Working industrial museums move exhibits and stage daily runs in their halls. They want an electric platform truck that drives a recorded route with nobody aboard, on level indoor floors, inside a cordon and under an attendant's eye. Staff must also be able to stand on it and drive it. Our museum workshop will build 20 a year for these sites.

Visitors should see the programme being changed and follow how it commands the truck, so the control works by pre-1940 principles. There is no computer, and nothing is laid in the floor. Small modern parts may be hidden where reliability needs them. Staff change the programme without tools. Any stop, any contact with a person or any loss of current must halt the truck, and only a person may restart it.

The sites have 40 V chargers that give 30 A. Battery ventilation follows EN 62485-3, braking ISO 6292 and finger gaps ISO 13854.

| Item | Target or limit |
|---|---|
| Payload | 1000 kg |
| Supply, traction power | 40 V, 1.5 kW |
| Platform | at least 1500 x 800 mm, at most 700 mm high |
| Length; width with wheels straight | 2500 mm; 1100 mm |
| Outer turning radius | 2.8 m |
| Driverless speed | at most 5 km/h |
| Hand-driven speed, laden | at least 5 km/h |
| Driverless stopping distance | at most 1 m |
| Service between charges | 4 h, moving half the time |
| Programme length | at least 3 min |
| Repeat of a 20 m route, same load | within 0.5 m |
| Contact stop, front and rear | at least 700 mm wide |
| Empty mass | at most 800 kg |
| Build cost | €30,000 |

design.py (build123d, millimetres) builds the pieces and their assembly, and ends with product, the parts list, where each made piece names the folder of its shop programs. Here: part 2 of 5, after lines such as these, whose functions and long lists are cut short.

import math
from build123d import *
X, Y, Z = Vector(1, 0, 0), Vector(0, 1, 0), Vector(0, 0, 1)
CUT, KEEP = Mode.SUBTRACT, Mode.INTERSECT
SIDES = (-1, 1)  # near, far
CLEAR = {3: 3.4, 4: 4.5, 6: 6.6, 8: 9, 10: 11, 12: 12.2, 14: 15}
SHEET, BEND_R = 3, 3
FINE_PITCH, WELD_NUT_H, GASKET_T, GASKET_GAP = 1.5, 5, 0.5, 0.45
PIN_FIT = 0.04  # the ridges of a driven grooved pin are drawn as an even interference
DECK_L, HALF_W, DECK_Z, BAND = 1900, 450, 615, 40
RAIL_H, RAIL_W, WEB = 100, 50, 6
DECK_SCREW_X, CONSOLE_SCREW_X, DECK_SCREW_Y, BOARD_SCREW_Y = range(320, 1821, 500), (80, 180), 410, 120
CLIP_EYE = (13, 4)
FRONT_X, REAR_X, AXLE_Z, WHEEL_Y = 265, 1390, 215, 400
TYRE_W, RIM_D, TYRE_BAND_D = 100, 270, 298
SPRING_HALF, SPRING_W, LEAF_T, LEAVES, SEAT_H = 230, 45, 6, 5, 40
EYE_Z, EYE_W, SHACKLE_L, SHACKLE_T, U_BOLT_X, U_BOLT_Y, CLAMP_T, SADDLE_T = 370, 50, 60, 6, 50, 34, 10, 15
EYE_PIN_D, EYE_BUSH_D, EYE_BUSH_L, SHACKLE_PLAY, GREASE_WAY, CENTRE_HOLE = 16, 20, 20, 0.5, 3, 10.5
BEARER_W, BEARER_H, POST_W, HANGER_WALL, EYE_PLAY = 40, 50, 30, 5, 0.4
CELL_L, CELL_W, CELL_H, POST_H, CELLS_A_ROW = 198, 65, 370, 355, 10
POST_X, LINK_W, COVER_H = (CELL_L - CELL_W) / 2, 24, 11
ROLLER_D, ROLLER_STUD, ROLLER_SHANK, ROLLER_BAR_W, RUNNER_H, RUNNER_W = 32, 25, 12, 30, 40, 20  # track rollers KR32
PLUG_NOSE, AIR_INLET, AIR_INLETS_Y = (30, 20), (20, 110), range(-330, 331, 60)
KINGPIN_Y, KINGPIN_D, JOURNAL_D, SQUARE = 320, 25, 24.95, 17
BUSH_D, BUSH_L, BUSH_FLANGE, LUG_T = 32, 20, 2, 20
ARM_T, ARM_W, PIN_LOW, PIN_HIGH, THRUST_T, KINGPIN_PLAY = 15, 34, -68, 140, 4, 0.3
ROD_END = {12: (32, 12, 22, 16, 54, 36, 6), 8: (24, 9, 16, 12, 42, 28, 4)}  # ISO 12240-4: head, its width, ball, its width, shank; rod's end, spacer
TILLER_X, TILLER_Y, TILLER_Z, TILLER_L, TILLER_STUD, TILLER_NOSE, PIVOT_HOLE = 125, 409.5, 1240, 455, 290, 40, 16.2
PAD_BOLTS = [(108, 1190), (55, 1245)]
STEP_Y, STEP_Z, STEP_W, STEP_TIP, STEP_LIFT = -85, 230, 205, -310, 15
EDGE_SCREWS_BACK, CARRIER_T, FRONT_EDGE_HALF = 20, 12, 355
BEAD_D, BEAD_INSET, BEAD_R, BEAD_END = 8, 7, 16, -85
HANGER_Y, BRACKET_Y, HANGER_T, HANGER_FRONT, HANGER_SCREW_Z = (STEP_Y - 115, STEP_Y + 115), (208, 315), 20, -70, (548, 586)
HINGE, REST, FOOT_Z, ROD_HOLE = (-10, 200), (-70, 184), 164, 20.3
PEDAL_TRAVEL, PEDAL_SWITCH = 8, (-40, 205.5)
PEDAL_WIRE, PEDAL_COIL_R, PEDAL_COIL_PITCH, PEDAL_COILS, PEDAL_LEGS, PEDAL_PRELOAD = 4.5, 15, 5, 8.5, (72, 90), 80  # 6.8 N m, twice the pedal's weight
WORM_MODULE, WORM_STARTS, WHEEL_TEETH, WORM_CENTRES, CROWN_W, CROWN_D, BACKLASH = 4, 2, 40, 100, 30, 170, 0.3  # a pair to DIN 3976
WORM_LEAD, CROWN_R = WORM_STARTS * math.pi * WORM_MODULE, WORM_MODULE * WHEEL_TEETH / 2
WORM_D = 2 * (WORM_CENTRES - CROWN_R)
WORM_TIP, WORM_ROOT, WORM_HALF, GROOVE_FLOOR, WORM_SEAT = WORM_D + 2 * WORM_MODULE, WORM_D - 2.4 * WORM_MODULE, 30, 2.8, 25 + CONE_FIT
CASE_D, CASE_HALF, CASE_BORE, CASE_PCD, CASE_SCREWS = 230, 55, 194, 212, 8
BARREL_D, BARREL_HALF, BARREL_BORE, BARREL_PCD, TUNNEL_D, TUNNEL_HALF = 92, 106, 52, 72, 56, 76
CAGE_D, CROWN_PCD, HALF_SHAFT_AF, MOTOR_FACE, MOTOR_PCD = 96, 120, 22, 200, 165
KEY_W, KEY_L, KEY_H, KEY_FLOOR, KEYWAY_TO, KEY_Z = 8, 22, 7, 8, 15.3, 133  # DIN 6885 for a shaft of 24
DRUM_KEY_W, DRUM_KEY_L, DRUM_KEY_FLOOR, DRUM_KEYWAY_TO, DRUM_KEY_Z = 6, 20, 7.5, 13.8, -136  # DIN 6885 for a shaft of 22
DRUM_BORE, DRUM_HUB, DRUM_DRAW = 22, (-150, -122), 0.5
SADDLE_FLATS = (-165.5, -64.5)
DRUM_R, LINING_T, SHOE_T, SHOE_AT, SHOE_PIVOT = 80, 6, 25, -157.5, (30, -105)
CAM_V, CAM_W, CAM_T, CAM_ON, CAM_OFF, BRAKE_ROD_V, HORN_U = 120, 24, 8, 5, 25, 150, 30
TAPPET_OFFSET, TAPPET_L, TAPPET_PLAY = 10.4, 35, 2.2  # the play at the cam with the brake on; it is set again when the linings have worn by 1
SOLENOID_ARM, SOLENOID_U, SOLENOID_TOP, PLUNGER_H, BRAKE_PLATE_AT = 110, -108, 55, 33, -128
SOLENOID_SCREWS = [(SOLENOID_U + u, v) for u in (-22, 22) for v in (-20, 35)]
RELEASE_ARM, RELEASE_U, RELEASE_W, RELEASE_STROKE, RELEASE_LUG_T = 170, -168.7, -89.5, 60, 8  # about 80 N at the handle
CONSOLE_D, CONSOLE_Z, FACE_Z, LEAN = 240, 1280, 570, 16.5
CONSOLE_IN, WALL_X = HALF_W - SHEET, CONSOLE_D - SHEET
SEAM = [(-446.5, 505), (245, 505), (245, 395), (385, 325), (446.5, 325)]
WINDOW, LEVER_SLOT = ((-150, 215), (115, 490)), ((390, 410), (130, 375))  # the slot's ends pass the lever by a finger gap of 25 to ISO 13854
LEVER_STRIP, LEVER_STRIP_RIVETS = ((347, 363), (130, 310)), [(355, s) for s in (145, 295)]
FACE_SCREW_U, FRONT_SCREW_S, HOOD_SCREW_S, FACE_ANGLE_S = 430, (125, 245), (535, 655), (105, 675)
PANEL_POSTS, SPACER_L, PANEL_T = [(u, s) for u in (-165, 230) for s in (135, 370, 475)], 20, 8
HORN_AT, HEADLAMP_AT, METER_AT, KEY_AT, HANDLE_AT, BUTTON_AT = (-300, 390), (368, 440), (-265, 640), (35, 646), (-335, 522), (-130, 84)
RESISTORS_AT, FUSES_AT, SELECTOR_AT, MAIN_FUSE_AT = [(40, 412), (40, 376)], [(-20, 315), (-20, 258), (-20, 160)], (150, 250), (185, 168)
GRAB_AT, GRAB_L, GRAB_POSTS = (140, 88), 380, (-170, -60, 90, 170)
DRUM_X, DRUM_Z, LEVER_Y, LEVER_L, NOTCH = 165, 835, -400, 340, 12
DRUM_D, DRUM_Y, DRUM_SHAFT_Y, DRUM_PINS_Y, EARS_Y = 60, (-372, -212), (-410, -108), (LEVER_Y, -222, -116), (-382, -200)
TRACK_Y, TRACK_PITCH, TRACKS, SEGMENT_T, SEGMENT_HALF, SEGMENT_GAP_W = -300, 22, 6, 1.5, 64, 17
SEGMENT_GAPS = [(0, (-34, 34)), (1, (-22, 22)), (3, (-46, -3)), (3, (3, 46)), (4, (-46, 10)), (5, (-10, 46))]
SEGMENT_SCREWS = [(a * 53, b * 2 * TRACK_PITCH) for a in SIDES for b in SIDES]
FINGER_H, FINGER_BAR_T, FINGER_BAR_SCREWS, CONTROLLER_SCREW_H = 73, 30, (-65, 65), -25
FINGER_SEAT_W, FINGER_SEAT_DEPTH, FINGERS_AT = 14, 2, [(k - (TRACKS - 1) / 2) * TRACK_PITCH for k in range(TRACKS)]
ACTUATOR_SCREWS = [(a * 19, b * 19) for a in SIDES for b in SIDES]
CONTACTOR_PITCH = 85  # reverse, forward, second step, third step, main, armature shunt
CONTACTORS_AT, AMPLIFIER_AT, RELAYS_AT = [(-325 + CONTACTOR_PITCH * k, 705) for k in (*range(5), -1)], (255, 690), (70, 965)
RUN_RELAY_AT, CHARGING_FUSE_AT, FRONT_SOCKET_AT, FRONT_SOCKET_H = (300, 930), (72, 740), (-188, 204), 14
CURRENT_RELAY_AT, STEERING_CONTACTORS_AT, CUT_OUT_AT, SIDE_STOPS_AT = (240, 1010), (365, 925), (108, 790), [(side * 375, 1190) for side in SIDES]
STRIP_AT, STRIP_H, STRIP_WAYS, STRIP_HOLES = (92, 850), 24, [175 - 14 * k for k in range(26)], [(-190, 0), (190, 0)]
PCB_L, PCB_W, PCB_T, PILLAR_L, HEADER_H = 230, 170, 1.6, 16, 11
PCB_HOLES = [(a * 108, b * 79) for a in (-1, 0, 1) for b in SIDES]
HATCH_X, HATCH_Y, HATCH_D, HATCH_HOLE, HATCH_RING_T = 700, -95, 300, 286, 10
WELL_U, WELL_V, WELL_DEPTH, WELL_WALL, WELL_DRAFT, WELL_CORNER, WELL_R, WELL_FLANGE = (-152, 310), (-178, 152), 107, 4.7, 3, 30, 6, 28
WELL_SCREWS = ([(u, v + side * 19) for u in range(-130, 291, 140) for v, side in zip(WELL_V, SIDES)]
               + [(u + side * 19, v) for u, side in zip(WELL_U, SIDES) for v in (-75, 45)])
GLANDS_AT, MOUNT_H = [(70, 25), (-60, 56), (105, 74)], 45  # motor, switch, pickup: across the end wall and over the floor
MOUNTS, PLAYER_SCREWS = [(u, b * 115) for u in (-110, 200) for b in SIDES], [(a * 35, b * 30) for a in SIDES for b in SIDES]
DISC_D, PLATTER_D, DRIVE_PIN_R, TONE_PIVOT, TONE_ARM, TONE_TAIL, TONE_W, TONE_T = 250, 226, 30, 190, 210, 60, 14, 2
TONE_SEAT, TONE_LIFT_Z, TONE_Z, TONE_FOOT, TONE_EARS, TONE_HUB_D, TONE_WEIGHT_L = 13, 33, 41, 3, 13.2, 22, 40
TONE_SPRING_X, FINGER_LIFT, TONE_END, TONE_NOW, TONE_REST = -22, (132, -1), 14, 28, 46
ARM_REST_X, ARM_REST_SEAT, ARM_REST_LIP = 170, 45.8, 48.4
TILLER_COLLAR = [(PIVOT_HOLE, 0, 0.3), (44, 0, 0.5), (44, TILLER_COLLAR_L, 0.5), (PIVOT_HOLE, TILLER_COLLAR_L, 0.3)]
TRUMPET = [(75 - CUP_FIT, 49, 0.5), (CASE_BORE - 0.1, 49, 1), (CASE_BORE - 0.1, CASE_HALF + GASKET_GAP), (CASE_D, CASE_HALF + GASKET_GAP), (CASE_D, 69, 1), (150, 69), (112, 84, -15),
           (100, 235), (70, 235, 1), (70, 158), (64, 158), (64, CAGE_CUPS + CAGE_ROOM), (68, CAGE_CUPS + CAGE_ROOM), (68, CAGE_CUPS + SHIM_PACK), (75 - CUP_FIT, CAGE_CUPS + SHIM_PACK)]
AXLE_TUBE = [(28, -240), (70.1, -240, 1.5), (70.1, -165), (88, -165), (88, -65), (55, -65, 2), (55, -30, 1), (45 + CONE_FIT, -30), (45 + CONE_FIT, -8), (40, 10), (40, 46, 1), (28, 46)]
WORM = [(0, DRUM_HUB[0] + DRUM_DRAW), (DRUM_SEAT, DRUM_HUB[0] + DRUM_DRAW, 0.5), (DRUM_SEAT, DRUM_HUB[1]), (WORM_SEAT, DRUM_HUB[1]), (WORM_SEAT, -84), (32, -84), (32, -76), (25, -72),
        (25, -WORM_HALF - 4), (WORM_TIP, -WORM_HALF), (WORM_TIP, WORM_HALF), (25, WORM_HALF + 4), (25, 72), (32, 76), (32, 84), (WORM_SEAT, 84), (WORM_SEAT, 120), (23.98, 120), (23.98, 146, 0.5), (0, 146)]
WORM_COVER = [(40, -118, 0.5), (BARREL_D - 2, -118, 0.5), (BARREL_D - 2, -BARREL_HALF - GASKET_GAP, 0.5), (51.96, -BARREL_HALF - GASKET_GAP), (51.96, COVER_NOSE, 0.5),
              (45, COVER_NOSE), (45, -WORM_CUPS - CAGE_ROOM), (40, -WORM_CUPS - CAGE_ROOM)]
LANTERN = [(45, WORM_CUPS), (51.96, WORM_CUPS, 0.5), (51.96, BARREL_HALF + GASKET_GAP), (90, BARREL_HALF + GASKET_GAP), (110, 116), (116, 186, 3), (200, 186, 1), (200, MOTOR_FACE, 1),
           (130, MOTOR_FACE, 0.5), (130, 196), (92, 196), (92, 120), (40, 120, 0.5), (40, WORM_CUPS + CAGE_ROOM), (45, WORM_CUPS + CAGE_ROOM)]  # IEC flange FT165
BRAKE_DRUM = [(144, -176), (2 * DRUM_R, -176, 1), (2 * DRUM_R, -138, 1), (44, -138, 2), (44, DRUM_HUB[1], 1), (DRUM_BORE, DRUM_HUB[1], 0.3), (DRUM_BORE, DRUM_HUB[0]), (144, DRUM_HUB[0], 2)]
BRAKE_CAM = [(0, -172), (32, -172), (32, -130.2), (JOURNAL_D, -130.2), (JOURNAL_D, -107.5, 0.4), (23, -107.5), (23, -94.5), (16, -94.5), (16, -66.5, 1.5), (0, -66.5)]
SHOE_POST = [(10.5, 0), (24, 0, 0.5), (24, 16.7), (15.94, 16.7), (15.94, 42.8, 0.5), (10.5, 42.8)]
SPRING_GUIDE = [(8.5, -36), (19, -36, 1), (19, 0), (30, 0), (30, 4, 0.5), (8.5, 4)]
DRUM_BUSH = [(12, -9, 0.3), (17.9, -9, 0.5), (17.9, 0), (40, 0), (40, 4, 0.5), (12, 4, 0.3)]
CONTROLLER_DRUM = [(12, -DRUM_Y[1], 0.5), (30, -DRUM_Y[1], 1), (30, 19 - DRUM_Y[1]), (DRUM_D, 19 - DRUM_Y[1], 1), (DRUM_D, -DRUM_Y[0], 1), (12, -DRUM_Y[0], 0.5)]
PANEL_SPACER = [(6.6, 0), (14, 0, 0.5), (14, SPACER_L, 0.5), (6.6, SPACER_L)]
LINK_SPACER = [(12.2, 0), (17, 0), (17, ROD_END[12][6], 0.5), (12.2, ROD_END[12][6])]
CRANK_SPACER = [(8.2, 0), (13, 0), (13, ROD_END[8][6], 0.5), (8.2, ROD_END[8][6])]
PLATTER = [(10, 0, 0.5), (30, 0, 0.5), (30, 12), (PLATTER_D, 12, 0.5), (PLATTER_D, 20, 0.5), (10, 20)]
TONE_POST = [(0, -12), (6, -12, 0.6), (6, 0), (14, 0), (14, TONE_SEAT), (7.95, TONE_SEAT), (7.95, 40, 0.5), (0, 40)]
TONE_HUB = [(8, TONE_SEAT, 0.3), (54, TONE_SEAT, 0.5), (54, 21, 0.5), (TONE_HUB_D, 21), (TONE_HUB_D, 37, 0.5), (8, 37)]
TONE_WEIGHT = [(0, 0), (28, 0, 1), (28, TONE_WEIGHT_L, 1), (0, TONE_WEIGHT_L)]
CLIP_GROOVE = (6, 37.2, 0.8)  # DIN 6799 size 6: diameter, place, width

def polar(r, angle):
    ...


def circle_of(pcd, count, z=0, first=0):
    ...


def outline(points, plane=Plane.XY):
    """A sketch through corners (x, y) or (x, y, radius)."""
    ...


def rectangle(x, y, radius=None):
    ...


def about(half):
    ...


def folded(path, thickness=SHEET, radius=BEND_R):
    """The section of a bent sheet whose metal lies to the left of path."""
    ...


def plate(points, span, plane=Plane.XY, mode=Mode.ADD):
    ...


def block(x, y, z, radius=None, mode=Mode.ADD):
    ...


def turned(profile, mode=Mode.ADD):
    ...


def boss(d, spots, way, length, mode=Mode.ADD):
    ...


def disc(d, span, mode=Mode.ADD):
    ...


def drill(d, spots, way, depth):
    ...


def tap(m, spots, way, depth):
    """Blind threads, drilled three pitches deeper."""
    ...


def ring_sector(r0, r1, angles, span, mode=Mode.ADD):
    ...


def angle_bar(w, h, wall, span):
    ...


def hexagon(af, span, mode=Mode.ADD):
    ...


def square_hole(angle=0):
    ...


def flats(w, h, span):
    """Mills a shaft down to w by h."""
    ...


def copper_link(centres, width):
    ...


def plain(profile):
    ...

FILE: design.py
def make_tiller_collar():
    return plain(TILLER_COLLAR)


def make_link_spacer():
    return plain(LINK_SPACER)


def make_crank_spacer():
    return plain(CRANK_SPACER)


def footplate(side, down, up):
    """About its hinge. The flanges meet the rest rod when it has sunk by down, and the notch's end meets the hanger when it has risen by up."""
    top, tip = STEP_Z - HINGE[1], STEP_TIP - HINGE[0]
    rest = (Vector(REST) - Vector(HINGE)).rotate(Axis.Z, -down).Y + 10
    notch = (HANGER_FRONT - HINGE[0] - top * math.sin(math.radians(up))) / math.cos(math.radians(up))
    hanger = HANGER_Y[side > 0] - STEP_Y - side * (STEP_W / 2 + 5)
    with BuildPart() as part:
        plate(folded([(STEP_W / 2, -20), (STEP_W / 2, top), (-STEP_W / 2, top), (-STEP_W / 2, -20)]), (tip, 22), Plane.YZ)
        plate([(tip, top), (tip, top - 18), (-110, rest), (-42, rest, 6), (-20, -20, 10), (22, -20, 10), (22, top)], about(STEP_W), Plane.XZ, KEEP)
        block((notch, 30), (hanger - HANGER_T / 2 - 0.5, hanger + HANGER_T / 2 + 0.5), (0, top), mode=CUT)
        drill(ROD_HOLE, [(0, -STEP_W, 0)], Y, 2 * STEP_W)
        block((tip - 1, tip + 30), sorted((side * 96, side * 110)), (-20, top + 1), mode=CUT)  # lets the edge's carrier run on past the flange
        drill(CLEAR[4], [(tip + EDGE_SCREWS_BACK, u, top) for u, _ in FIXINGS["Near edge carrier"]], -Z, SHEET)
    return part.part


def make_brake_pedal():
    return footplate(-1, PEDAL_TRAVEL, 0)


def make_footplate():
    return footplate(1, 0, STEP_LIFT)


def make_footplate_rod():
    with BuildPart() as part:
        disc(20, about(STEP_W + 10))
    return part.part


BEAD_L, BEAD_HALF = BEAD_END - STEP_TIP - BEAD_D / 2, STEP_W / 2 - BEAD_INSET


def make_footplate_bead():
    with BuildPart() as part:
        with BuildLine():
            FilletPolyline((BEAD_L, -BEAD_HALF), (0, -BEAD_HALF), (0, BEAD_HALF), (BEAD_L, BEAD_HALF), radius=BEAD_R)
        with BuildSketch(Plane((BEAD_L, -BEAD_HALF), z_dir=X)):
            Circle(BEAD_D / 2)
        sweep()
    return part.part


def pedal_coil():
    """The pedal spring's coil about the hinge, from the leg on the rest rod to the leg under the plate."""
    rod, under = Vector(REST) - Vector(HINGE), STEP_Z - SHEET - HINGE[1] - PEDAL_WIRE / 2
    upper = math.degrees(math.asin(under / math.hypot(PEDAL_LEGS[1], PEDAL_COIL_R)) - math.atan2(PEDAL_COIL_R, PEDAL_LEGS[1]))
    lower = math.degrees(math.asin((PEDAL_COIL_R + 10 + PEDAL_WIRE / 2) / rod.length) - math.atan2(-rod.Y, -rod.X))
    turns = PEDAL_COILS + (lower - upper) / 360
    return Edge.make_helix(PEDAL_COIL_PITCH, turns * PEDAL_COIL_PITCH, PEDAL_COIL_R).rotate(Axis.Z, -90 - lower), turns


def pedal_legs():
    """The root and the tip of each leg."""
    coil, _ = pedal_coil()
    return [(coil @ end, coil @ end + Z.cross(coil @ end).normalized() * (way * length)) for end, way, length in zip((0, 1), SIDES, PEDAL_LEGS)]


def make_pedal_spring():
    coil, _ = pedal_coil()
    with BuildPart() as part:
        with BuildSketch(Plane(coil @ 0, z_dir=Z.cross(coil @ 0))):
            Circle(PEDAL_WIRE / 2)
        sweep(path=coil, is_frenet=True)
        for root, tip in pedal_legs():
            extrude(part.faces().filter_by(GeomType.PLANE).sort_by_distance(root)[0], amount=(tip - root).length, dir=tip - root)
    return part.part


# ---- Rear axle and brake ----

CASE_OUTSIDE = [(0, -CASE_HALF), (CASE_D, -CASE_HALF), (CASE_D + 4, 0), (CASE_D, CASE_HALF), (0, CASE_HALF)]
CASE_ROOM, CASE_LAND, DRAIN_D, DRAIN_AT = CASE_BORE + 2, 12, 32, -121
CASE_LUGS, CASE_LUG_D, CASE_LUG_T = [polar(126, angle) for angle in (-40, 220)], 32, 16  # they clamp the casting for machining


def case_lugs():
    with BuildPart() as part:
        with BuildSketch():
            for x, y in CASE_LUGS:
                SlotCenterPoint((0.9 * x, 0.9 * y), (x, y), CASE_LUG_D)
        extrude(amount=CASE_LUG_T / 2, both=True, taper=2)
    return part.part


def make_worm_housing():
    with BuildPart() as part:
        turned(CASE_OUTSIDE)
        boss(BARREL_D, [(-BARREL_HALF, WORM_CENTRES, 0)], X, 2 * BARREL_HALF)
        boss(DRAIN_D, [(0, DRAIN_AT, 0)], Y, 12)
        add(case_lugs())
        drill(CLEAR[6], [(*spot, -CASE_LUG_T / 2) for spot in CASE_LUGS], Z, CASE_LUG_T)
        disc(CASE_BORE, about(CASE_HALF), CUT)
        disc(CASE_ROOM, about(CASE_HALF - CASE_LAND), CUT)
        drill(TUNNEL_D, [(-TUNNEL_HALF, WORM_CENTRES, 0)], X, 2 * TUNNEL_HALF)
        drill(BARREL_BORE, [(-BARREL_HALF, WORM_CENTRES, 0)], X, 2 * BARREL_HALF)
        for side in SIDES:
            tap(8, circle_of(CASE_PCD, CASE_SCREWS, side * CASE_HALF, 22.5), Z * -side, 18)
            tap(8, [(side * BARREL_HALF, WORM_CENTRES + u, v) for u, v, _ in circle_of(BARREL_PCD, 4, first=45)], X * -side, 18)
        drill(12, [(0, -CASE_D, 0)], Y, 2 * CASE_D)  # filler and drain
    return part.part


def make_axle_trumpet():
    with BuildPart() as part:
        turned(TRUMPET)
        drill(CLEAR[8], circle_of(CASE_PCD, CASE_SCREWS, CASE_HALF, 22.5), Z, 14)
    return part.part


def gasket(bore, outside, holes):
    with BuildPart() as part:
        disc(outside, (0, GASKET_T))
        disc(bore + 0.4, (0, GASKET_T), CUT)
        drill(CLEAR[8], holes, Z, GASKET_T)
    return part.part


def make_trumpet_gasket():
    return gasket(CASE_BORE, CASE_D, circle_of(CASE_PCD, CASE_SCREWS, first=22.5))


def make_cover_gasket():
    return gasket(BARREL_BORE, BARREL_D - 2, circle_of(BARREL_PCD, 4, first=45))


def make_axle_tube():
    with BuildPart() as part:
        turned(AXLE_TUBE)
        flats(2 * (SEAT_H - SADDLE_T), 100, SADDLE_FLATS)
    return part.part


def make_half_shaft():
    with BuildPart() as part:
        hexagon(HALF_SHAFT_AF, (14, WHEEL_Y + 71))
    return part.part


def make_worm():
    floor, top = WORM_ROOT / 2, WORM_TIP / 2 + 1
    mouth = GROOVE_FLOOR / 2 + (top - floor) * math.tan(math.radians(20))
    section = outline([(floor, -GROOVE_FLOOR / 2), (top, -mouth), (top, mouth), (floor, GROOVE_FLOOR / 2)], Plane.XZ)
    groove = sweep(section, Helix(WORM_LEAD, WORM_LEAD, floor), is_frenet=True)
    with BuildPart() as part:
        turned(WORM)
        for start in range(WORM_STARTS):
            for turn in range(-2, 2):
                add(Pos(0, 0, turn * WORM_LEAD) * Rot(0, 0, 360 * start / WORM_STARTS) * groove, mode=CUT)
        for seat, z, length, width in ((DRUM_KEY_FLOOR, DRUM_KEY_Z, DRUM_KEY_L, DRUM_KEY_W), (KEY_FLOOR, KEY_Z, KEY_L, KEY_W)):
            with BuildSketch(Plane.YZ.offset(seat)):
                with Locations((0, z)):
                    SlotOverall(length, width, rotation=90)
            extrude(amount=10, mode=CUT)
        tap(8, [(0, 0, WORM[0][1])], Z, 20)
    return part.part


def make_worm_cover():
    with BuildPart() as part:
        turned(WORM_COVER)
        drill(CLEAR[8], circle_of(BARREL_PCD, 4, -BARREL_HALF, 45), -Z, 12)
    return part.part


def make_motor_lantern():
    with BuildPart() as part:
        turned(LANTERN)
        drill(CLEAR[8], circle_of(BARREL_PCD, 4, BARREL_HALF, 45), Z, 14)
        drill(CLEAR[10], circle_of(MOTOR_PCD, 4, MOTOR_FACE, 45), -Z, 14)
    return part.part


def keyed(profile, span, width, to):
    with BuildPart() as part:
        turned(profile)
        block((0, to), about(width / 2), span, mode=CUT)
    return part.part


def make_brake_drum():
    return keyed(BRAKE_DRUM, DRUM_HUB, DRUM_KEY_W, DRUM_KEYWAY_TO)


def make_brake_plate():
    with BuildPart() as part:
        plate([(-50, -125, 12), (50, -125, 12), (50, 150, 20), (-60, 150, 20), (-188, 28, 12), (-188, -20, 12)], (0, 10))
        disc(48, (0, 10), CUT)
        drill(CLEAR[8], circle_of(BARREL_PCD, 4, first=45), Z, 10)
        drill(10, [(side * SHOE_PIVOT[0], SHOE_PIVOT[1]) for side in SIDES], Z, 10)
        drill(BUSH_D, [(0, CAM_V)], Z, 10)
        drill(CLEAR[6], SOLENOID_SCREWS, Z, 10)
    return part.part


TAPPET_TIP = CAM_T / 2 * math.cos(math.radians(CAM_ON)) + CAM_W / 2 * math.sin(math.radians(CAM_ON)) + TAPPET_PLAY


def brake_shoe(side, hole):
    """About the drum's axis, as it lies with the brake on."""
    seat = DRUM_R + LINING_T
    with BuildPart() as part:
        ring_sector(seat, seat + 17, (-75, 80), about(SHOE_T / 2))
        boss(36, [(*SHOE_PIVOT, -SHOE_T / 2)], Z, SHOE_T)
        block((12, HORN_U), (seat + 2, BRAKE_ROD_V + 16), about(SHOE_T / 2))
        drill(16, [(*SHOE_PIVOT, -SHOE_T / 2)], Z, SHOE_T)
        drill(hole, [(0, BRAKE_ROD_V, 0)], X, HORN_U)
        drill(8, [(0, CAM_V - side * TAPPET_OFFSET, 0)], X, HORN_U)
    return part.part


def make_near_brake_shoe():
    return brake_shoe(-1, 8)


def make_far_brake_shoe():
    return brake_shoe(1, 12)


def make_shoe_post():
    return plain(SHOE_POST)


def make_brake_cam():
    with BuildPart() as part:
        turned(BRAKE_CAM)
        flats(CAM_T, CAM_W, (-172, -143))
        flats(SQUARE, SQUARE, (-107.5, -94.5))
    return part.part


def make_brake_lever():
    with BuildPart() as part:
        plate([(22, -22, 18), (22, 22, 18), (-RELEASE_ARM - 12, 12, 10), (-RELEASE_ARM - 12, -12, 10)], about(ARM_T / 2))
        drill(8, [(-RELEASE_ARM, 0, -ARM_T / 2)], Z, ARM_T)
        square_hole((CAM_ON + CAM_OFF) / 2)
        with BuildSketch():
            with Locations((1 - SOLENOID_ARM, 0)):
                SlotOverall(18, 12.3)
        extrude(amount=ARM_T, both=True, mode=CUT)
    return part.part


def make_release_lug():
    foot = RELEASE_W - BRAKE_PLATE_AT - 10
    with BuildPart() as part:
        plate([(-15, -14, 4), (15, -14, 4), (15, foot), (-15, foot)], (0, RELEASE_LUG_T))
        disc(CLEAR[12], (0, RELEASE_LUG_T), CUT)
        block(about(CLEAR[12] / 2), (-14, 0), (0, RELEASE_LUG_T), mode=CUT)
    return part.part


BRAKE_SPRING = {"wire": 3, "outer": 26, "active_coils": 10, "free_length": 88, "fitted_length": 51}  # 228 N on the shoes: 31 N m at the drum, 15% of the laden weight to ISO 6292
PLUNGER_SPRING = {"wire": 1.7, "outer": 28, "active_coils": 7, "free_length": 84, "fitted_length": 23}  # lifts plunger and lever, so that the cam leaves the tappets


def coil_spring(sizes):
    with BuildPart() as part:
        disc(sizes["outer"], (0, sizes["fitted_length"]))
        disc(sizes["outer"] - 2 * sizes["wire"], (0, sizes["fitted_length"]), CUT)
    return part.part


def make_brake_spring():
    return coil_spring(BRAKE_SPRING)


def make_plunger_spring():
    return coil_spring(PLUNGER_SPRING)


def make_spring_guide():
    return plain(SPRING_GUIDE)


# ---- Console ----

# The two M4 screws that hold each fitting from behind; leads that come from behind pass through a hole between them
FIXINGS = {name: [(-u, -v), (u, v)] for name, (u, v) in {
    "Horn": (45, 0), "Headlamp": (0, 40), "Ampere-hour meter": (0, 50), "Key switch": (0, 28), "Hood handle": (45, 0), "Stop button": (17, 0),
    "Dropping resistor": (115, 0), "Control fuse": (0, 14), "Mode selector": (17, 0), "Main fuse": (0, 30), "Marker lamp": (22, 0), "Charging socket": (0, 70),
    "Battery plug": (0, 18), "Charging fuse": (0, 22), "Run relay": (0, 30), "Front socket": (0, 52), "Side stop button": (17, 0), "Current relay": (22, 0),
    "Steering contactors": (0, 32), "Steering cut-out": (0, 22), "Release guide": (22, 0), "Near edge carrier": (70, 0), "Far edge carrier": (70, 0)}.items()}
FIXINGS["Rear edge carrier"] = [(u, 0) for u in range(-390, 391, 260)]
LEAD_BUSHES = {"Horn": 12, "Headlamp": 12, "Ampere-hour meter": 30, "Key switch": 12, "Stop button": 12, "Marker lamp": 12, "Charging socket": 22, "Rear edge carrier": 12}  # they line the holes in steel
LEAD_HOLES = {"Dropping resistor": 12, "Control fuse": 12, "Mode selector": 12, "Main fuse": 24, "Release guide": 24, **LEAD_BUSHES}
SWITCH_HOLES, SWITCH_NOSE, SWITCH_TRAVEL = (-10, 10), 16, 3


def fitting_holes(fittings, thickness):
    drill(CLEAR[4], [(x + u, y + v) for name, spots in fittings.items() for x, y in spots for u, v in FIXINGS[name]], Z, thickness)
    for name, spots in fittings.items():
        if name in LEAD_HOLES:
            drill(LEAD_HOLES[name], spots, Z, thickness)


def face_x(z):
    return (z - FACE_Z) * math.tan(math.radians(LEAN))


CONTACTOR_HOLES, AMPLIFIER_HOLES = [(0, -42), (0, 42)], [(a * 110, b * 12) for a in SIDES for b in SIDES]
WALL_SCREWS = ([(y + u, z + v) for y, z in CONTACTORS_AT for u, v in CONTACTOR_HOLES] + [(AMPLIFIER_AT[0] + u, AMPLIFIER_AT[1] + v) for u, v in AMPLIFIER_HOLES]
               + [(STRIP_AT[0] + u, STRIP_AT[1]) for u, _ in STRIP_HOLES] + [(TRACK_Y + u, DRUM_Z + CONTROLLER_SCREW_H) for u in FINGER_BAR_SCREWS])
BAR_SCREWS = [(TRACK_Y + u, DRUM_Z + FINGER_H) for u in FINGER_BAR_SCREWS]
PILLARS = [(RELAYS_AT[0] + u, RELAYS_AT[1] + v) for u, v in PCB_HOLES]
WALL_FITTINGS = {"Run relay": [RUN_RELAY_AT], "Charging fuse": [CHARGING_FUSE_AT], "Current relay": [CURRENT_RELAY_AT], "Steering contactors": [STEERING_CONTACTORS_AT],
                 "Steering cut-out": [CUT_OUT_AT], "Side stop button": SIDE_STOPS_AT}

def make_console_shell():
    with BuildPart() as part:
        plate(folded([(0, -HALF_W), (CONSOLE_D, -HALF_W), (CONSOLE_D, CONSOLE_IN)]), (DECK_Z, CONSOLE_Z))
        plate([(0, FACE_Z), (face_x(CONSOLE_Z), CONSOLE_Z), (0, CONSOLE_Z)], about(HALF_W), Plane.XZ, CUT)
        drill(CLEAR[6], [(WALL_X, *spot) for spot in WALL_SCREWS + BAR_SCREWS], X, SHEET)
        drill(CLEAR[4], [(WALL_X, *spot) for spot in PILLARS], X, SHEET)
        drill(CLEAR[4], [(WALL_X, y + u, z + v) for name, spots in WALL_FITTINGS.items() for y, z in spots for u, v in FIXINGS[name]], X, SHEET)
        drill(LEAD_HOLES["Stop button"], [(WALL_X, *spot) for spot in SIDE_STOPS_AT], X, SHEET)
        for z in range(1120, 1201, 20):  # vents for the valves and coils
            plate(rectangle((-200, 120), (z, z + 8), 3), (WALL_X, CONSOLE_D), Plane.YZ, CUT)
    return part.part


def make_tiller_cheek():
    with BuildPart() as part:
        plate([(0, DECK_Z), (CONSOLE_D, DECK_Z), (CONSOLE_D, CONSOLE_Z), (0, CONSOLE_Z, 12)], (-WEB, 0))
        drill(PIVOT_HOLE, [(TILLER_X, TILLER_Z)], -Z, WEB)
        drill(13.5, PAD_BOLTS, -Z, WEB)
    return part.part


def make_tiller_pad():
    with BuildPart() as part:
        with BuildSketch():
            Polygon((TILLER_X, TILLER_Z), *PAD_BOLTS[::-1], align=None)
            offset(amount=25)
        extrude(amount=WEB)
        drill(PIVOT_HOLE, [(TILLER_X, TILLER_Z)], Z, WEB)
        drill(13.5, PAD_BOLTS, Z, WEB)
    return part.part


def make_foot_angle():
    middle = sum(CONSOLE_SCREW_X) / 2
    with BuildPart() as part:
        angle_bar(50, 30, 5, about(100))
        drill(10, [(CONSOLE_IN - DECK_SCREW_Y, 0, x - middle) for x in CONSOLE_SCREW_X], Y, 5)
    return part.part


def make_face_angle():
    middle = sum(FACE_ANGLE_S) / 2
    with BuildPart() as part:
        angle_bar(30, 30, 4, about(FACE_ANGLE_S[1] - middle))
        drill(CLEAR[6], [(CONSOLE_IN - FACE_SCREW_U, 0, s - middle) for s in FRONT_SCREW_S + HOOD_SCREW_S], Y, 4)
    return part.part


def make_console_front():
    with BuildPart() as part:
        plate([(SEAM[0][0], 49), (SEAM[-1][0], 49), *SEAM[::-1]], (0, SHEET))
        block(*WINDOW, (0, SHEET), 6, CUT)
        block(*LEVER_SLOT, (0, SHEET), 6, CUT)
        drill(7, [(side * FACE_SCREW_U, s) for side in SIDES for s in FRONT_SCREW_S], Z, SHEET)
        drill(CLEAR[6], PANEL_POSTS + [(GRAB_AT[0] + u, GRAB_AT[1]) for u in GRAB_POSTS], Z, SHEET)
        drill(5.1, LEVER_STRIP_RIVETS, Z, SHEET)
        fitting_holes({"Horn": [HORN_AT], "Stop button": [BUTTON_AT]}, SHEET)
    return part.part


def make_lever_strip():
    with BuildPart() as part:
        block(*LEVER_STRIP, (0, SHEET), 4)
        drill(5.1, LEVER_STRIP_RIVETS, Z, SHEET)
    return part.part


def make_console_hood():
    top = (CONSOLE_Z - FACE_Z) / math.cos(math.radians(LEAN))
    back = polar(WALL_X - BEND_R - face_x(CONSOLE_Z), LEAN - 90)
    edge = [(u + 0.5 * (0 < k < len(SEAM) - 1), s + 0.5) for k, (u, s) in enumerate(SEAM)]
    with BuildPart() as part:
        plate(folded([(top + back[0], SHEET + back[1]), (top, SHEET), (300, SHEET)]), about(SEAM[-1][0]), Plane.YZ)
        plate([(SEAM[0][0], 0), (SEAM[-1][0], 0), *edge[::-1]], (0, SHEET), mode=CUT)
        block(*LEVER_SLOT, (0, SHEET), 6, CUT)
        drill(7, [(side * FACE_SCREW_U, s) for side in SIDES for s in HOOD_SCREW_S], Z, SHEET)
        fitting_holes({"Headlamp": [HEADLAMP_AT], "Ampere-hour meter": [METER_AT], "Key switch": [KEY_AT], "Hood handle": [HANDLE_AT]}, SHEET)
    return part.part


def make_window_frame():
    with BuildPart() as part:
        plate([(-175, 350, 4), (-153, 350, 4), (-153, 490), (218, 490), (218, 326), (10, 326, 4), (10, 308, 4), (240, 308, 8), (240, 504, 4), (-175, 504, 4)], (0, SHEET))
        drill(CLEAR[6], [spot for spot in PANEL_POSTS if spot[1] > 350], Z, SHEET)
    return part.part


def make_apparatus_panel():
    with BuildPart() as part:
        block((-215, 243), (100, 500), (0, PANEL_T), 6)
        drill(7, PANEL_POSTS, Z, PANEL_T)
        fitting_holes({"Dropping resistor": RESISTORS_AT, "Control fuse": FUSES_AT, "Mode selector": [SELECTOR_AT], "Main fuse": [MAIN_FUSE_AT], "Front socket": [FRONT_SOCKET_AT]}, PANEL_T)
    return part.part


def make_panel_spacer():
    return plain(PANEL_SPACER)


def make_knee_rail():
    with BuildPart() as part:
        block(about(8), about(8), about(GRAB_L / 2))
        drill(6, [(-8, 0, u) for u in GRAB_POSTS], X, 16)
    return part.part


def make_controller_frame():
    back = WALL_X - DRUM_X
    with BuildPart() as part:
        plate(folded([(-30, EARS_Y[0]), (back, EARS_Y[0]), (back, EARS_Y[1]), (-30, EARS_Y[1])]), (-40, 90))
        plate([(-30, 28), (35, 90), (-30, 90)], (0, HALF_W), Plane.XZ, CUT)
        drill(18, [(0, EARS_Y[0], 0)], Y, EARS_Y[1] - EARS_Y[0])
        drill(CLEAR[4], [(side * 14.5, EARS_Y[0], 0) for side in SIDES], Y, SHEET)
        drill(CLEAR[4], [(u, EARS_Y[1], v) for u, v in ACTUATOR_SCREWS], -Y, SHEET)
        drill(CLEAR[6], [(back, TRACK_Y + u, h) for u in FINGER_BAR_SCREWS for h in (CONTROLLER_SCREW_H, FINGER_H)], -X, SHEET)
    return part.part


def make_drum_bush():
    with BuildPart() as part:
        turned(DRUM_BUSH)
        drill(CLEAR[4], circle_of(29, 2), Z, 4)
    return part.part


def make_drum_shaft():
    with BuildPart() as part:
        disc(11.95, (-DRUM_SHAFT_Y[1], -DRUM_SHAFT_Y[0]))
        drill(4, [(0, -6, -y) for y in DRUM_PINS_Y], Y, 12)
    return part.part


def make_controller_drum():
    with BuildPart() as part:
        turned(CONTROLLER_DRUM)
        drill(4, [(0, -DRUM_D / 2, -DRUM_PINS_Y[1])], Y, DRUM_D)
        for angle, z in SEGMENT_SCREWS:
            tap(4, [(*polar(DRUM_D / 2, angle), z - TRACK_Y)], Vector(*polar(-1, angle)), 12)
    return part.part


def make_drum_segment():
    r = DRUM_D / 2
    with BuildPart() as part:
        ring_sector(r, r + SEGMENT_T, about(SEGMENT_HALF), about(TRACKS * TRACK_PITCH / 2 + 2))
        for track, angles in SEGMENT_GAPS:
            ring_sector(r - 1, r + 3, angles, [FINGERS_AT[track] + w for w in about(SEGMENT_GAP_W / 2)], CUT)
        for angle, z in SEGMENT_SCREWS:
            drill(CLEAR[4], [(0, 0, z)], Vector(*polar(1, angle)), DRUM_D)
    return part.part


def make_finger_bar():
    with BuildPart() as part:
        block(about(FINGER_BAR_T / 2), about(12.5), about(74))
        with Locations(*[(-FINGER_BAR_T / 2, 0, z) for z in FINGERS_AT]):  # seats that keep the fingers square
            Box(2 * FINGER_SEAT_DEPTH, 25, FINGER_SEAT_W, mode=CUT)
        tap(4, [(FINGER_SEAT_DEPTH - FINGER_BAR_T / 2, 0, z) for z in FINGERS_AT], X, 13)
        tap(6, [(FINGER_BAR_T / 2, 0, u) for u in FINGER_BAR_SCREWS], -X, 16)
    return part.part


FINGER_X, FINGER_T, FINGER_SET = WALL_X - SHEET - FINGER_BAR_T + FINGER_SEAT_DEPTH - DRUM_X, 0.8, 3  # the root is bent 3 degrees further than it sits, and presses with 3 N


def make_contact_finger():
    apex = DRUM_D / 2 + SEGMENT_T - 3 * FINGER_T * (math.sqrt(2) - 1)
    front = FINGER_X - FINGER_T
    with BuildPart() as part:
        plate(folded([(front, FINGER_H + 10), (front, FINGER_H - 13), (apex + 5, 5), (apex, 0), (apex + 7, -7)], FINGER_T, 2 * FINGER_T), about(FINGER_SEAT_W / 2 - 0.1))
        drill(CLEAR[4], [(front, FINGER_H, 0)], X, FINGER_T)
    return part.part


def make_controller_lever():
    with BuildPart() as part:
        plate([(-17, -17, 15), (20, -17), (LEVER_L, -8), (LEVER_L, 8), (20, 17), (-17, 17, 15)], about(6))
        disc(12, about(6), CUT)
        drill(4, [(0, -20, 0)], Y, 40)
        tap(6, [(LEVER_L, 0, 0)], -X, 14)
    return part.part


def make_bus_bar():
    return copper_link(CONTACTOR_PITCH, 17)


def make_relay_board():
    with BuildPart() as part:
        block(about(PCB_L / 2), about(PCB_W / 2), (0, PCB_T))
        drill(4.3, PCB_HOLES, Z, PCB_T)
    return part.part


# ---- Disc player ----

LID_RIVETS = circle_of(200, 3)
NEEDLE_SPRING = {"wire": 0.7, "outer": 8, "active_coils": 9, "free_length": 34, "fitted_length": 20}  # 1 N on the needle; the arm is balanced, so jolts don't throw it


def make_hatch_ring():
    with BuildPart() as part:
        disc(HATCH_D, (0, HATCH_RING_T))
        disc(HATCH_HOLE, (0, HATCH_RING_T), CUT)
    return part.part


def lid_disc(d):
    with BuildPart() as part:
        disc(d, (0, SHEET))
        drill(5.1, LID_RIVETS, Z, SHEET)
    return part.part


def make_hatch_lid():
    return lid_disc(HATCH_D + 6)


def make_lid_spigot():
    return lid_disc(HATCH_HOLE - 0.6)


def well_body(wall, brim, brim_t):
    """The room in the well, grown by wall, hanging under a brim whose face is z = -wall."""
    grown = lambda span, by: (span[0] - by, span[1] + by)
    reach = wall * (1 - math.tan(math.radians(WELL_DRAFT)))
    with BuildPart() as part:
        extrude(outline(rectangle(grown(WELL_U, reach), grown(WELL_V, reach), WELL_CORNER + reach), Plane.XY.offset(-wall)), WELL_DEPTH, dir=-Z, taper=WELL_DRAFT)
        fillet(part.edges().group_by(Axis.Z)[0], WELL_R + wall)
        block(grown(WELL_U, brim), grown(WELL_V, brim), (-wall, brim_t - wall))
        fillet(part.faces().filter_by(Plane.XY).sort_by(Axis.Z)[1].inner_wires()[0].edges(), WELL_R + 2 - wall)
    return part.part


def gland_at(v, h):
    """On the inside of the well's end wall, facing out."""
    return Pos(WELL_U[1] - (WELL_DEPTH - h) * math.tan(math.radians(WELL_DRAFT)), v, h - WELL_DEPTH) * Rot(0, 90 + WELL_DRAFT, 0)


def make_player_well():  # one gas-tight skin that shuts the player off from the battery; it opens only to the hatch
    outside, inside = well_body(WELL_WALL, WELL_FLANGE, WELL_WALL), well_body(0, 2 * WELL_FLANGE, WELL_WALL)
    with BuildPart() as part:
        add(outside)
        add(inside, mode=CUT)
        drill(5.5, WELL_SCREWS, -Z, WELL_WALL)
        drill(7, level(MOUNTS, -WELL_DEPTH), -Z, WELL_WALL)
        for wall in (Plane(gland_at(*spot)) for spot in GLANDS_AT):
            drill(12.5, [wall.origin - wall.z_dir], wall.z_dir, 2 * WELL_WALL)
    return part.part


def tone_arm_at(angle):
    return Pos(TONE_PIVOT, 0, 0) * Rot(0, 0, 180 + angle)


END_SWITCH = tone_arm_at(TONE_END) * Pos(TONE_T / 2 - TONE_TAIL, TONE_W / 2 + SWITCH_NOSE, 0) * Rot(0, 0, 180)


def make_motor_board():
    with BuildPart() as part:
        block((-130, 285), about(138), (0, SHEET), 20)
        disc(16, (0, SHEET), CUT)
        drill(CLEAR[6], MOUNTS, Z, SHEET)
        drill(6.1, [(TONE_PIVOT, 0)], Z, SHEET)
        drill(CLEAR[4], [*PLAYER_SCREWS, *((END_SWITCH * Pos(u, 0, 0)).position for u in SWITCH_HOLES)], Z, SHEET)
    return part.part


def make_platter():
    with BuildPart() as part:
        turned(PLATTER)
        drill(4, [(DRIVE_PIN_R, 0, 12)], Z, 8)
        drill(5, [(0, 0, 6)], Y, 15)
    return part.part


def make_pickup_post():
    d, z, width = CLIP_GROOVE
    with BuildPart() as part:
        turned(TONE_POST)
        turned(rectangle((d, 10), (z, z + width)), CUT)
    return part.part


def make_pickup_hub():
    with BuildPart() as part:
        turned(TONE_HUB)
        drill(3, [(0, -TONE_HUB_D / 2, TONE_LIFT_Z)], Y, TONE_HUB_D)
        drill(4, [(TONE_SPRING_X, 0, TONE_SEAT)], Z, 10)
    return part.part


def make_pickup_arm():
    top, ear = TONE_Z + TONE_T, TONE_LIFT_Z - 6
    with BuildPart() as part:
        plate(folded([(TONE_ARM + 6, top), (-TONE_TAIL, top), (-TONE_TAIL, TONE_FOOT)], TONE_T, TONE_T), about(TONE_W / 2), Plane.XZ)
        plate(folded([(TONE_EARS, ear), (TONE_EARS, top), (-TONE_EARS, top), (-TONE_EARS, ear)], TONE_T, TONE_T), about(TONE_W / 2), Plane.YZ)
        drill(3.1, [(0, -TONE_EARS, TONE_LIFT_Z)], Y, 2 * TONE_EARS)
        drill(CLEAR[4], [(-TONE_TAIL, 0, TONE_LIFT_Z)], X, TONE_T)
        drill(5.5, [(TONE_SPRING_X, 0, TONE_Z)], Z, TONE_T)
        drill(CLEAR[4], [(*FINGER_LIFT, TONE_Z)], Z, TONE_T)
        drill(CLEAR[3], [(TONE_ARM - u, 0, TONE_Z) for u in (2, 18)], Z, TONE_T)
    return part.part


def make_pickup_weight():
    with BuildPart() as part:
        turned(TONE_WEIGHT)
        tap(4, [(0, 0, 0)], Z, 12)
    return part.part


def make_needle_spring():
    return coil_spring(NEEDLE_SPRING)


def make_arm_rest():  # the arm is lifted over the lip into the notch, where its spring keeps it
    horn, lip = TONE_W / 2, -TONE_W / 2 - 3
    with BuildPart() as part:
        plate([(lip - 3, 0), (horn + 5, 0), (horn + 5, ARM_REST_LIP + 6), (horn, ARM_REST_LIP + 6), (horn, ARM_REST_SEAT), (lip, ARM_REST_SEAT), (lip, ARM_REST_LIP),
               (lip - 3, ARM_REST_LIP)], about(SHEET / 2))
    return part.part


# ---- Bought parts ----

ACROSS_FLATS = {4: 7, 6: 10, 8: 13, 10: 16, 12: 18, 14: 21, 16: 24, 20: 30}
HEX_HEAD = {6: 4, 8: 5.3, 10: 6.4, 12: 7.5, 14: 8.8}
NUT_H = {4: 3.2, 6: 5.2, 8: 6.8, 10: 8.4, 12: 10.8, 16: 14.8, 20: 18}
CAP_HEAD, BUTTON_HEAD, PAN_HEAD = {6: 10, 8: 13, 10: 16, 12: 18}, {6: (10.5, 3.3), 8: (14, 4.4)}, {3: (5.6, 2.4), 4: (8, 3.1), 4.2: (8, 3.4)}
WASHER = {6: (6.4, 12, 1.6), 8: (8.4, 16, 1.6), 10: (10.5, 20, 2), 16: (17, 30, 3), 20: (21, 37, 3)}


def standard(name):
    """A catalogue fastener, by its name."""
    kind, size = name.split()[:2]
    m, length = [*(float(v) for v in size.lstrip("M").split("x")), 0][:2]
    with BuildPart() as part:
        if kind in ("ISO4017", "ISO4762", "ISO7380", "ISO7045", "ISO4026", "TAPPING"):
            turned([(0, -length), (m, -length, min(0.6, 0.12 * m)), (m, 0), (0, 0)])
        if kind == "ISO4017":
            hexagon(ACROSS_FLATS[m], (0, HEX_HEAD[m]))
        elif kind == "ISO4762":
            turned([(0, 0), (CAP_HEAD[m], 0), (CAP_HEAD[m], m, 0.09 * m), (0, m)])
            hexagon(max(5, m - 2), (0.45 * m, m), CUT)
        elif kind == "ISO7380":
            d, h = BUTTON_HEAD[m]
            turned([(0, 0), (d, 0), (d, 0.2 * h), (0.8 * d, 0.65 * h), (0.5 * d, h), (0, h)])
            hexagon(m / 2 + 1, (0.4 * h, h), CUT)
        elif kind in ("ISO7045", "TAPPING"):
            d, h = PAN_HEAD[m]
            turned([(0, 0), (d, 0), (d, 0.5 * h), (0.6 * d, h), (0, h)])
            for u, v in ((0.1, 0.45), (0.45, 0.1)):
                block(about(u * m), about(v * m), (0.4 * h, h), mode=CUT)
        elif kind == "ISO4026":
            hexagon(m / 2, (-0.5 * m, 0), CUT)
        elif kind in ("ISO4032", "ISO4035", "ISO10511"):
            h = m / 2 if kind == "ISO4035" else NUT_H[m]
            hexagon(ACROSS_FLATS[m], (0, h))
            if kind == "ISO10511":
                turned([(0, h), (0.94 * ACROSS_FLATS[m], h), (0.8 * ACROSS_FLATS[m], h + max(1.8, 0.3 * m)), (0, h + max(1.8, 0.3 * m))])
            disc(m, (0, 2 * m), CUT)
        elif kind == "ISO7089":
            turned(rectangle(WASHER[m][:2], (0, WASHER[m][2])))
        elif kind == "ISO2338":
            turned([(0, 0), (m, 0, m / 10), (m, length, m / 10), (0, length)])
        elif kind == "DIN6799":
            turned(rectangle((m, 2 * m), (0, 0.7)))
            plate([(0, 0), (m, -0.45 * m), (m, 0.45 * m)], (0, 1), mode=CUT)
        elif kind == "RIVET":
            with BuildSketch(Plane.XZ):
                with BuildLine():
                    for z, way in ((0, 1), (-length, -1)):
                        ThreePointArc((0.875 * m, z), (0.53 * m, z + way * 0.43 * m), (0, z + way * 0.6 * m))
                    Polyline((0.875 * m, 0), (m / 2, 0), (m / 2, -length), (0.875 * m, -length))
                    Line((0, 0.6 * m), (0, -length - 0.6 * m))
                make_face()
            revolve(axis=Axis.Z)
    return part.part


TAPER_ROLLER = {"30205": (25, 52, 16.25, 150), "30207": (35, 72, 18.25, 320), "32008": (40, 68, 19, 270), "32009": (45, 75, 20, 340)}  # ISO 355: bore, outside, width, grams


def taper_roller(name, ring):
    """The cone with its rollers, or the cup; the cup's back stands on z = 0."""
    bore, outside, width, _ = TAPER_ROLLER[name]
    small, large = outside - 12, outside - 4
    if ring == "cup":
        return plain([(small, 0), (outside, 0, 1), (outside, width - 3), (large, width - 3)])
    return plain([(bore, 1.2), (small + 0.5, 1.2), (large - 0.1, width - 3), (bore + 12, width), (bore, width, 1)])


def ring(bore, outside, width):
    return plain(rectangle((bore, outside), (0, width)))


def tyre():
    with BuildPart() as part:
        revolve(outline([(TYRE_BAND_D / 2, -TYRE_W / 2), (AXLE_Z, 3 - TYRE_W / 2, 30), (AXLE_Z, TYRE_W / 2 - 3, 30), (TYRE_BAND_D / 2, TYRE_W / 2)], Plane.XZ), Axis.Z)
    return part.part


def tyre_band():  # its free bore is 0.4 under the rim; it is drawn nearly as stretched
    return plain(rectangle((RIM_D - 0.09, TYRE_BAND_D), about(TYRE_W / 2)))


def axle_nut():
    with BuildPart() as part:
        turned([(40, 0), (50, 0), (58, 3), (58, 9), (40, 9)])
        with PolarLocations(29, 4):
            Box(5, 6, 20, mode=CUT)
    return part.part


def grooved_pin(d, length):
    return plain([(0, 0), (d + PIN_FIT, 0, d / 10), (d + PIN_FIT, length, d / 10), (0, length)])


def fitted_bolt():
    with BuildPart() as part:
        turned([(0, -60), (8, -60, 0.6), (8, -44.5), (9, -43.5), (9, 0), (0, 0)])
        hexagon(ACROSS_FLATS[8], (0, HEX_HEAD[8]))
    return part.part


def castle_nut():
    with BuildPart() as part:
        hexagon(ACROSS_FLATS[20], (0, 16))
        disc(28, (16, 22))
        disc(20, (0, 22), CUT)
        with Locations((0, 0, 19)), PolarLocations(12, 6):
            Box(8, 4.5, 6, mode=CUT)
    return part.part


def split_pin():  # with its legs spread
    with BuildPart() as part:
        disc(3.7, (-14.5, 15))
        block(about(7), about(1.85), (14.05, 15.5))
        boss(7.4, [(0, -1.5, -17)], Y, 3)
        drill(3.4, [(0, -2, -17)], Y, 4)
    return part.part


def weld_nut():
    with BuildPart() as part:
        hexagon(11, (0, WELD_NUT_H))
        disc(6, (0, WELD_NUT_H), CUT)
    return part.part


def core_plug():
    return plain([(0, 0), (28.1, 0, 0.6), (28.1, 4), (26, 4), (26, 1), (0, 1)])


def cable_clip():
    u, h = CLIP_EYE
    with BuildPart() as part:
        block((-7, u), about(7), (0, 3))
        boss(2 * h, [(u, -7, h)], Y, 14)
        drill(5, [(u, -7, h)], Y, 14)
        disc(CLEAR[6], (0, 3), CUT)
    return part.part


def cable_gland():
    with BuildPart() as part:
        turned([(5.2, -12), (12, -12), (12, 6), (16, 6), (16, 19, 2), (5.2, 19)])
        hexagon(15, (0, 4))
        disc(5.2, (0, 4), CUT)
    return part.part


def gland_nut():
    with BuildPart() as part:
        hexagon(17, (0, 5))
        disc(12, (0, 5), CUT)
    return part.part


def grease_nipple():
    with BuildPart() as part:
        turned([(0, -5), (6, -5, 0.5), (6, 1), (4.8, 5), (4.8, 7), (6.5, 8), (6.5, 9.5), (3, 11.5), (0, 11.5)])
        hexagon(7, (1, 4))
    return part.part


def track_roller():
    with BuildPart() as part:
        turned([(0, -ROLLER_STUD), (12, -ROLLER_STUD, 1), (12, 0), (21, 0), (21, 0.6), (ROLLER_D, 0.6, 0.6), (ROLLER_D, 14.6, 0.6), (21, 14.6), (21, 15.2), (0, 15.2)])
        hexagon(6, (10, 15.2), CUT)
    return part.part


def leaf_spring():
    flat, stack, eye = 60, LEAVES * LEAF_T, EYE_Z - AXLE_Z - SEAT_H
    curl = EYE_BUSH_D / 2 - 0.5
    run, rise = SPRING_HALF - flat, eye - stack - curl
    r = (run ** 2 + rise ** 2) / (2 * rise) + curl
    sweep_angle = math.degrees(math.asin(run / (r - curl)))
    with BuildPart() as part:
        block(about(flat), about(SPRING_W / 2), (0, stack))
        for side in SIDES:
            for leaf in range(LEAVES):
                section = outline(rectangle(about(SPRING_W / 2), (leaf * LEAF_T, (leaf + 1) * LEAF_T)), Plane.YZ.offset(side * flat))
                revolve(section, Axis((side * flat, 0, stack + r), Y * -side), sweep_angle * (leaf + 1) / LEAVES)
        boss(EYE_BUSH_D + 2 * LEAF_T, [(side * SPRING_HALF, -SPRING_W / 2, eye) for side in SIDES], Y, SPRING_W)
        boss(EYE_BUSH_D, [(side * SPRING_HALF, (EYE_PLAY - EYE_W) / 2, eye) for side in SIDES], Y, EYE_W - EYE_PLAY)
        drill(EYE_PIN_D, [(side * SPRING_HALF, -EYE_W / 2, eye) for side in SIDES], Y, EYE_W)
        disc(10, (-5, stack + 8))
    return part.part


U_BOLT_L = LEAVES * LEAF_T + 2 * SEAT_H + CLAMP_T + 14


def u_bolt():
    with BuildPart() as part:
        with BuildLine(Plane.YZ):
            FilletPolyline((-U_BOLT_Y, -U_BOLT_L), (-U_BOLT_Y, 5), (U_BOLT_Y, 5), (U_BOLT_Y, -U_BOLT_L), radius=11)
        with BuildSketch(Plane((0, -U_BOLT_Y, -U_BOLT_L))):
            Circle(5)
        sweep()
    return part.part


def rod_end(m):
    head, width, ball, _, shank, _, _ = ROD_END[m]
    with BuildPart() as part:
        disc(head, about(width / 2))
        boss(m - 1, [(0, 0, 0)], X, head / 2 + 3)
        boss(m, [(head / 2 + 3, 0, 0)], X, shank - head / 2 - 3)
        Sphere(ball / 2 + 0.03, mode=CUT)
    return part.part


def rod_end_ball(m):
    with BuildPart() as part:
        Sphere(ROD_END[m][2] / 2)
        turned(rectangle((m + 0.05, 40), about(ROD_END[m][3] / 2)), KEEP)
    return part.part


def cell():
    with BuildPart() as part:
        block(about(CELL_L / 2 - 0.1), about(CELL_W / 2 - 0.1), (0, POST_H - 12))
        chamfer(part.faces().sort_by(Axis.Z)[0].edges(), 3)
        boss(22, [(side * POST_X, 0, POST_H) for side in SIDES], -Z, 12)
        drill(8, [(side * POST_X, 0, POST_H) for side in SIDES], -Z, 17)
        disc(32, (POST_H - 12, CELL_H))
    return part.part


def link_cover():
    with BuildPart() as part:
        for width, low, high, mode in ((LINK_W + 4, -2, COVER_H, Mode.ADD), (LINK_W, 0, COVER_H - 2, CUT), (LINK_W - 1.4, -2, 0, CUT)):
            with BuildSketch(Plane.XY.offset(low)):
                SlotCenterToCenter(CELL_W, width)
            extrude(amount=high - low, mode=mode)
        chamfer(part.faces().sort_by(Axis.Z)[0].inner_wires()[0].edges(), 0.8)
    return part.part


def post_cover():
    with BuildPart() as part:
        block(about(12), (-21.5, 13), (0, COVER_H + 3), 4)
        block(about(9.2), (-16.2, 10.2), (0, SHEET), mode=CUT)
        block(about(6.2), (-21.5, -12.8), (0, 12.2), mode=CUT)
        hexagon(ACROSS_FLATS[8] - 0.4, (SHEET, COVER_H - 2), CUT)
    return part.part


def cable_lug():
    with BuildPart() as part:
        block(about(9), (-16, 10), (0, SHEET), 4)
        boss(12, [(0, -13, 6)], -Y, 20)
        disc(8.4, (0, SHEET), CUT)
    return part.part


LIMITER_L = 72


def cable_limiter():
    with BuildPart() as part:
        add(cable_lug())
        boss(22, [(0, -22, 6)], -Y, 36)
        boss(12, [(0, -LIMITER_L, 6)], Y, 20)
    return part.part


def battery_lead_plug():
    w, h = PLUG_NOSE
    with BuildPart() as part:
        block(about(w / 2), about(h / 2), (-SHEET, 18), 2)
        block(about(20), about(13), (-SHEET - 42, -SHEET), 3)
    return part.part


def grommet(hole, wall):
    return plain([(hole - 6, -2), (hole + 6, -2), (hole + 6, 0), (hole, 0), (hole, wall), (hole + 6, wall), (hole + 6, wall + 2), (hole - 6, wall + 2)])


def wheel_flank(radius, w, side):
    """How far round from the middle of a tooth gap the worm's thread reaches, in degrees, at this radius and at w from the wheel's middle."""
    reach = []
    for turn in (math.radians(k / 2) for k in range(-70, 71)):
        along, under = radius * math.sin(turn), WORM_CENTRES - radius * math.cos(turn)
        r = math.hypot(under, w)
        half = math.pi * WORM_MODULE / 4 + BACKLASH / 2 - (r - WORM_D / 2) * math.tan(math.radians(20))
        if r <= WORM_TIP / 2 + 0.25 * WORM_MODULE:
            reach.append(side * (turn - (along - WORM_LEAD * math.atan2(w, under) / (2 * math.pi)) / CROWN_R) + half / CROWN_R)
    return side * math.degrees(max(reach))


def worm_wheel():
    """A throated rim with a tooth on +x, hobbed to wrap round the worm."""
    sections = []
    for w in (k * (CROWN_W + 1) / 4 for k in range(-2, 3)):
        root, tip = (WORM_CENTRES - math.sqrt(max(0, (WORM_D / 2 + depth * WORM_MODULE) ** 2 - w ** 2)) for depth in (1.2, -1))
        radii = [root + (min(tip, CROWN_D / 2) + 0.6 - root) * share for share in (0, 0.15, 0.4, 0.7, 1)]
        left, right = ([(*polar(q, wheel_flank(q, w, side)), w) for q in radii] for side in SIDES)
        mouth = [left[-1], *((x + 4, y, w) for x, y, _ in (left[-1], right[-1])), right[-1]]
        sections.append(Wire([Edge.make_spline(left), *map(Edge.make_line, mouth, mouth[1:]), Edge.make_spline(right[::-1]), Edge.make_line(right[0], left[0])]))
    gap = Solid.make_loft(sections)
    with BuildPart() as part:
        turned(rectangle((CAGE_D, CROWN_D), about(CROWN_W / 2)))
        Torus(WORM_CENTRES, WORM_D / 2 - WORM_MODULE, mode=CUT)
        with PolarLocations(0, WHEEL_TEETH, 180 / WHEEL_TEETH):
            add(gap, mode=CUT)
        drill(CLEAR[8], circle_of(CROWN_PCD, 6, -CROWN_W / 2), Z, CROWN_W)
    return part.part


def coupling_hub():
    with BuildPart() as part:
        add(keyed([(24, 2, 0.5), (44, 2, 1), (44, 10, 1), (36, 10), (36, 28, 0.5), (24, 28, 0.5)], (2, 28), KEY_W, KEYWAY_TO))
        drill(5, [(0, 0, 24)], Y, 18)
    return part.part


def coupling_sleeve():
    return plain([(44, -20.5), (52, -20.5, 1), (52, 20.5, 1), (44, 20.5), (44, 1.5), (40, 1.5), (40, -1.5), (44, -1.5)])


def differential_cage():
    with BuildPart() as part:
        turned([(28, -70), (45, -70), (45, -50), (56, -50), (56, -46), (CAGE_D - 0.03, -42, 1), (CAGE_D - 0.03, 15), (138, 15), (138, 27), (CAGE_D, 27), (CAGE_D, 42), (56, 46), (56, 50),
                (45, 50), (45, 70), (28, 70), (28, 44), (38.1, 44), (38.1, 30), (78, 30), (78, -30), (38.1, -30), (38.1, -44), (28, -44)])
        boss(14, [(-42, 0, 0)], X, 84)
        for side in SIDES:
            with Locations(Plane((side * 18, 0, 0), z_dir=X * side).location):
                Cone(11.5, 22, 16, align=(Align.CENTER, Align.CENTER, Align.MIN))
        drill(8, circle_of(CROWN_PCD, 6, 15), Z, 12)
    return part.part


def differential_side_gear():
    with BuildPart() as part:
        turned([(0, 12), (36, 12), (68, 22.5), (62, 29.9), (38, 29.9), (38, 43), (0, 43)])
        hexagon(HALF_SHAFT_AF + 0.1, (12, 43), CUT)
    return part.part


MOTOR_STUDS = [(u, 100, 235) for u in (-36, -12, 12, 36)]


def traction_motor():
    with BuildPart() as part:
        turned([(30.1, -3.5), (129.97, -3.5, 0.5), (129.97, 0), (200, 0), (200, 18), (180, 18), (180, 205), (184, 205), (184, 255), (180, 255), (180, 270, 8), (70, 272), (70, 280), (0, 280),
                (0, 272), (25.1, 272), (25.1, 255), (156, 255), (156, 26), (30.1, 26)])
        for pole in range(4):
            ring_sector(55.6, 79, (90 * pole - 30, 90 * pole + 30), (55, 175))
        block(about(50), (80, 100), (215, 255))
        boss(8, MOTOR_STUDS, Y, 16)
        drill(10, circle_of(MOTOR_PCD, 4, first=45), Z, 20)
    return part.part


def traction_armature():
    with BuildPart() as part:
        turned([(0, -50), (23.98, -50, 1), (23.98, -4), (30, -4), (30, 26.2), (40, 26.2), (96, 38), (96, 55), (110, 55), (110, 175), (96, 175), (96, 195), (72, 200), (72, 245),
                (34, 245), (34, 254.8), (25, 254.8), (25, 270), (0, 270)])
        block((0, 15), about(KEY_W / 2), (-45, -10))
    return part.part


def parallel_key(width, height, length):
    with BuildPart() as part:
        with BuildSketch():
            SlotOverall(length, width)
        extrude(amount=height)
    return part.part


def oil_plug():
    with BuildPart() as part:
        disc(12, (-12, 2))
        hexagon(10, (2, 9))
    return part.part
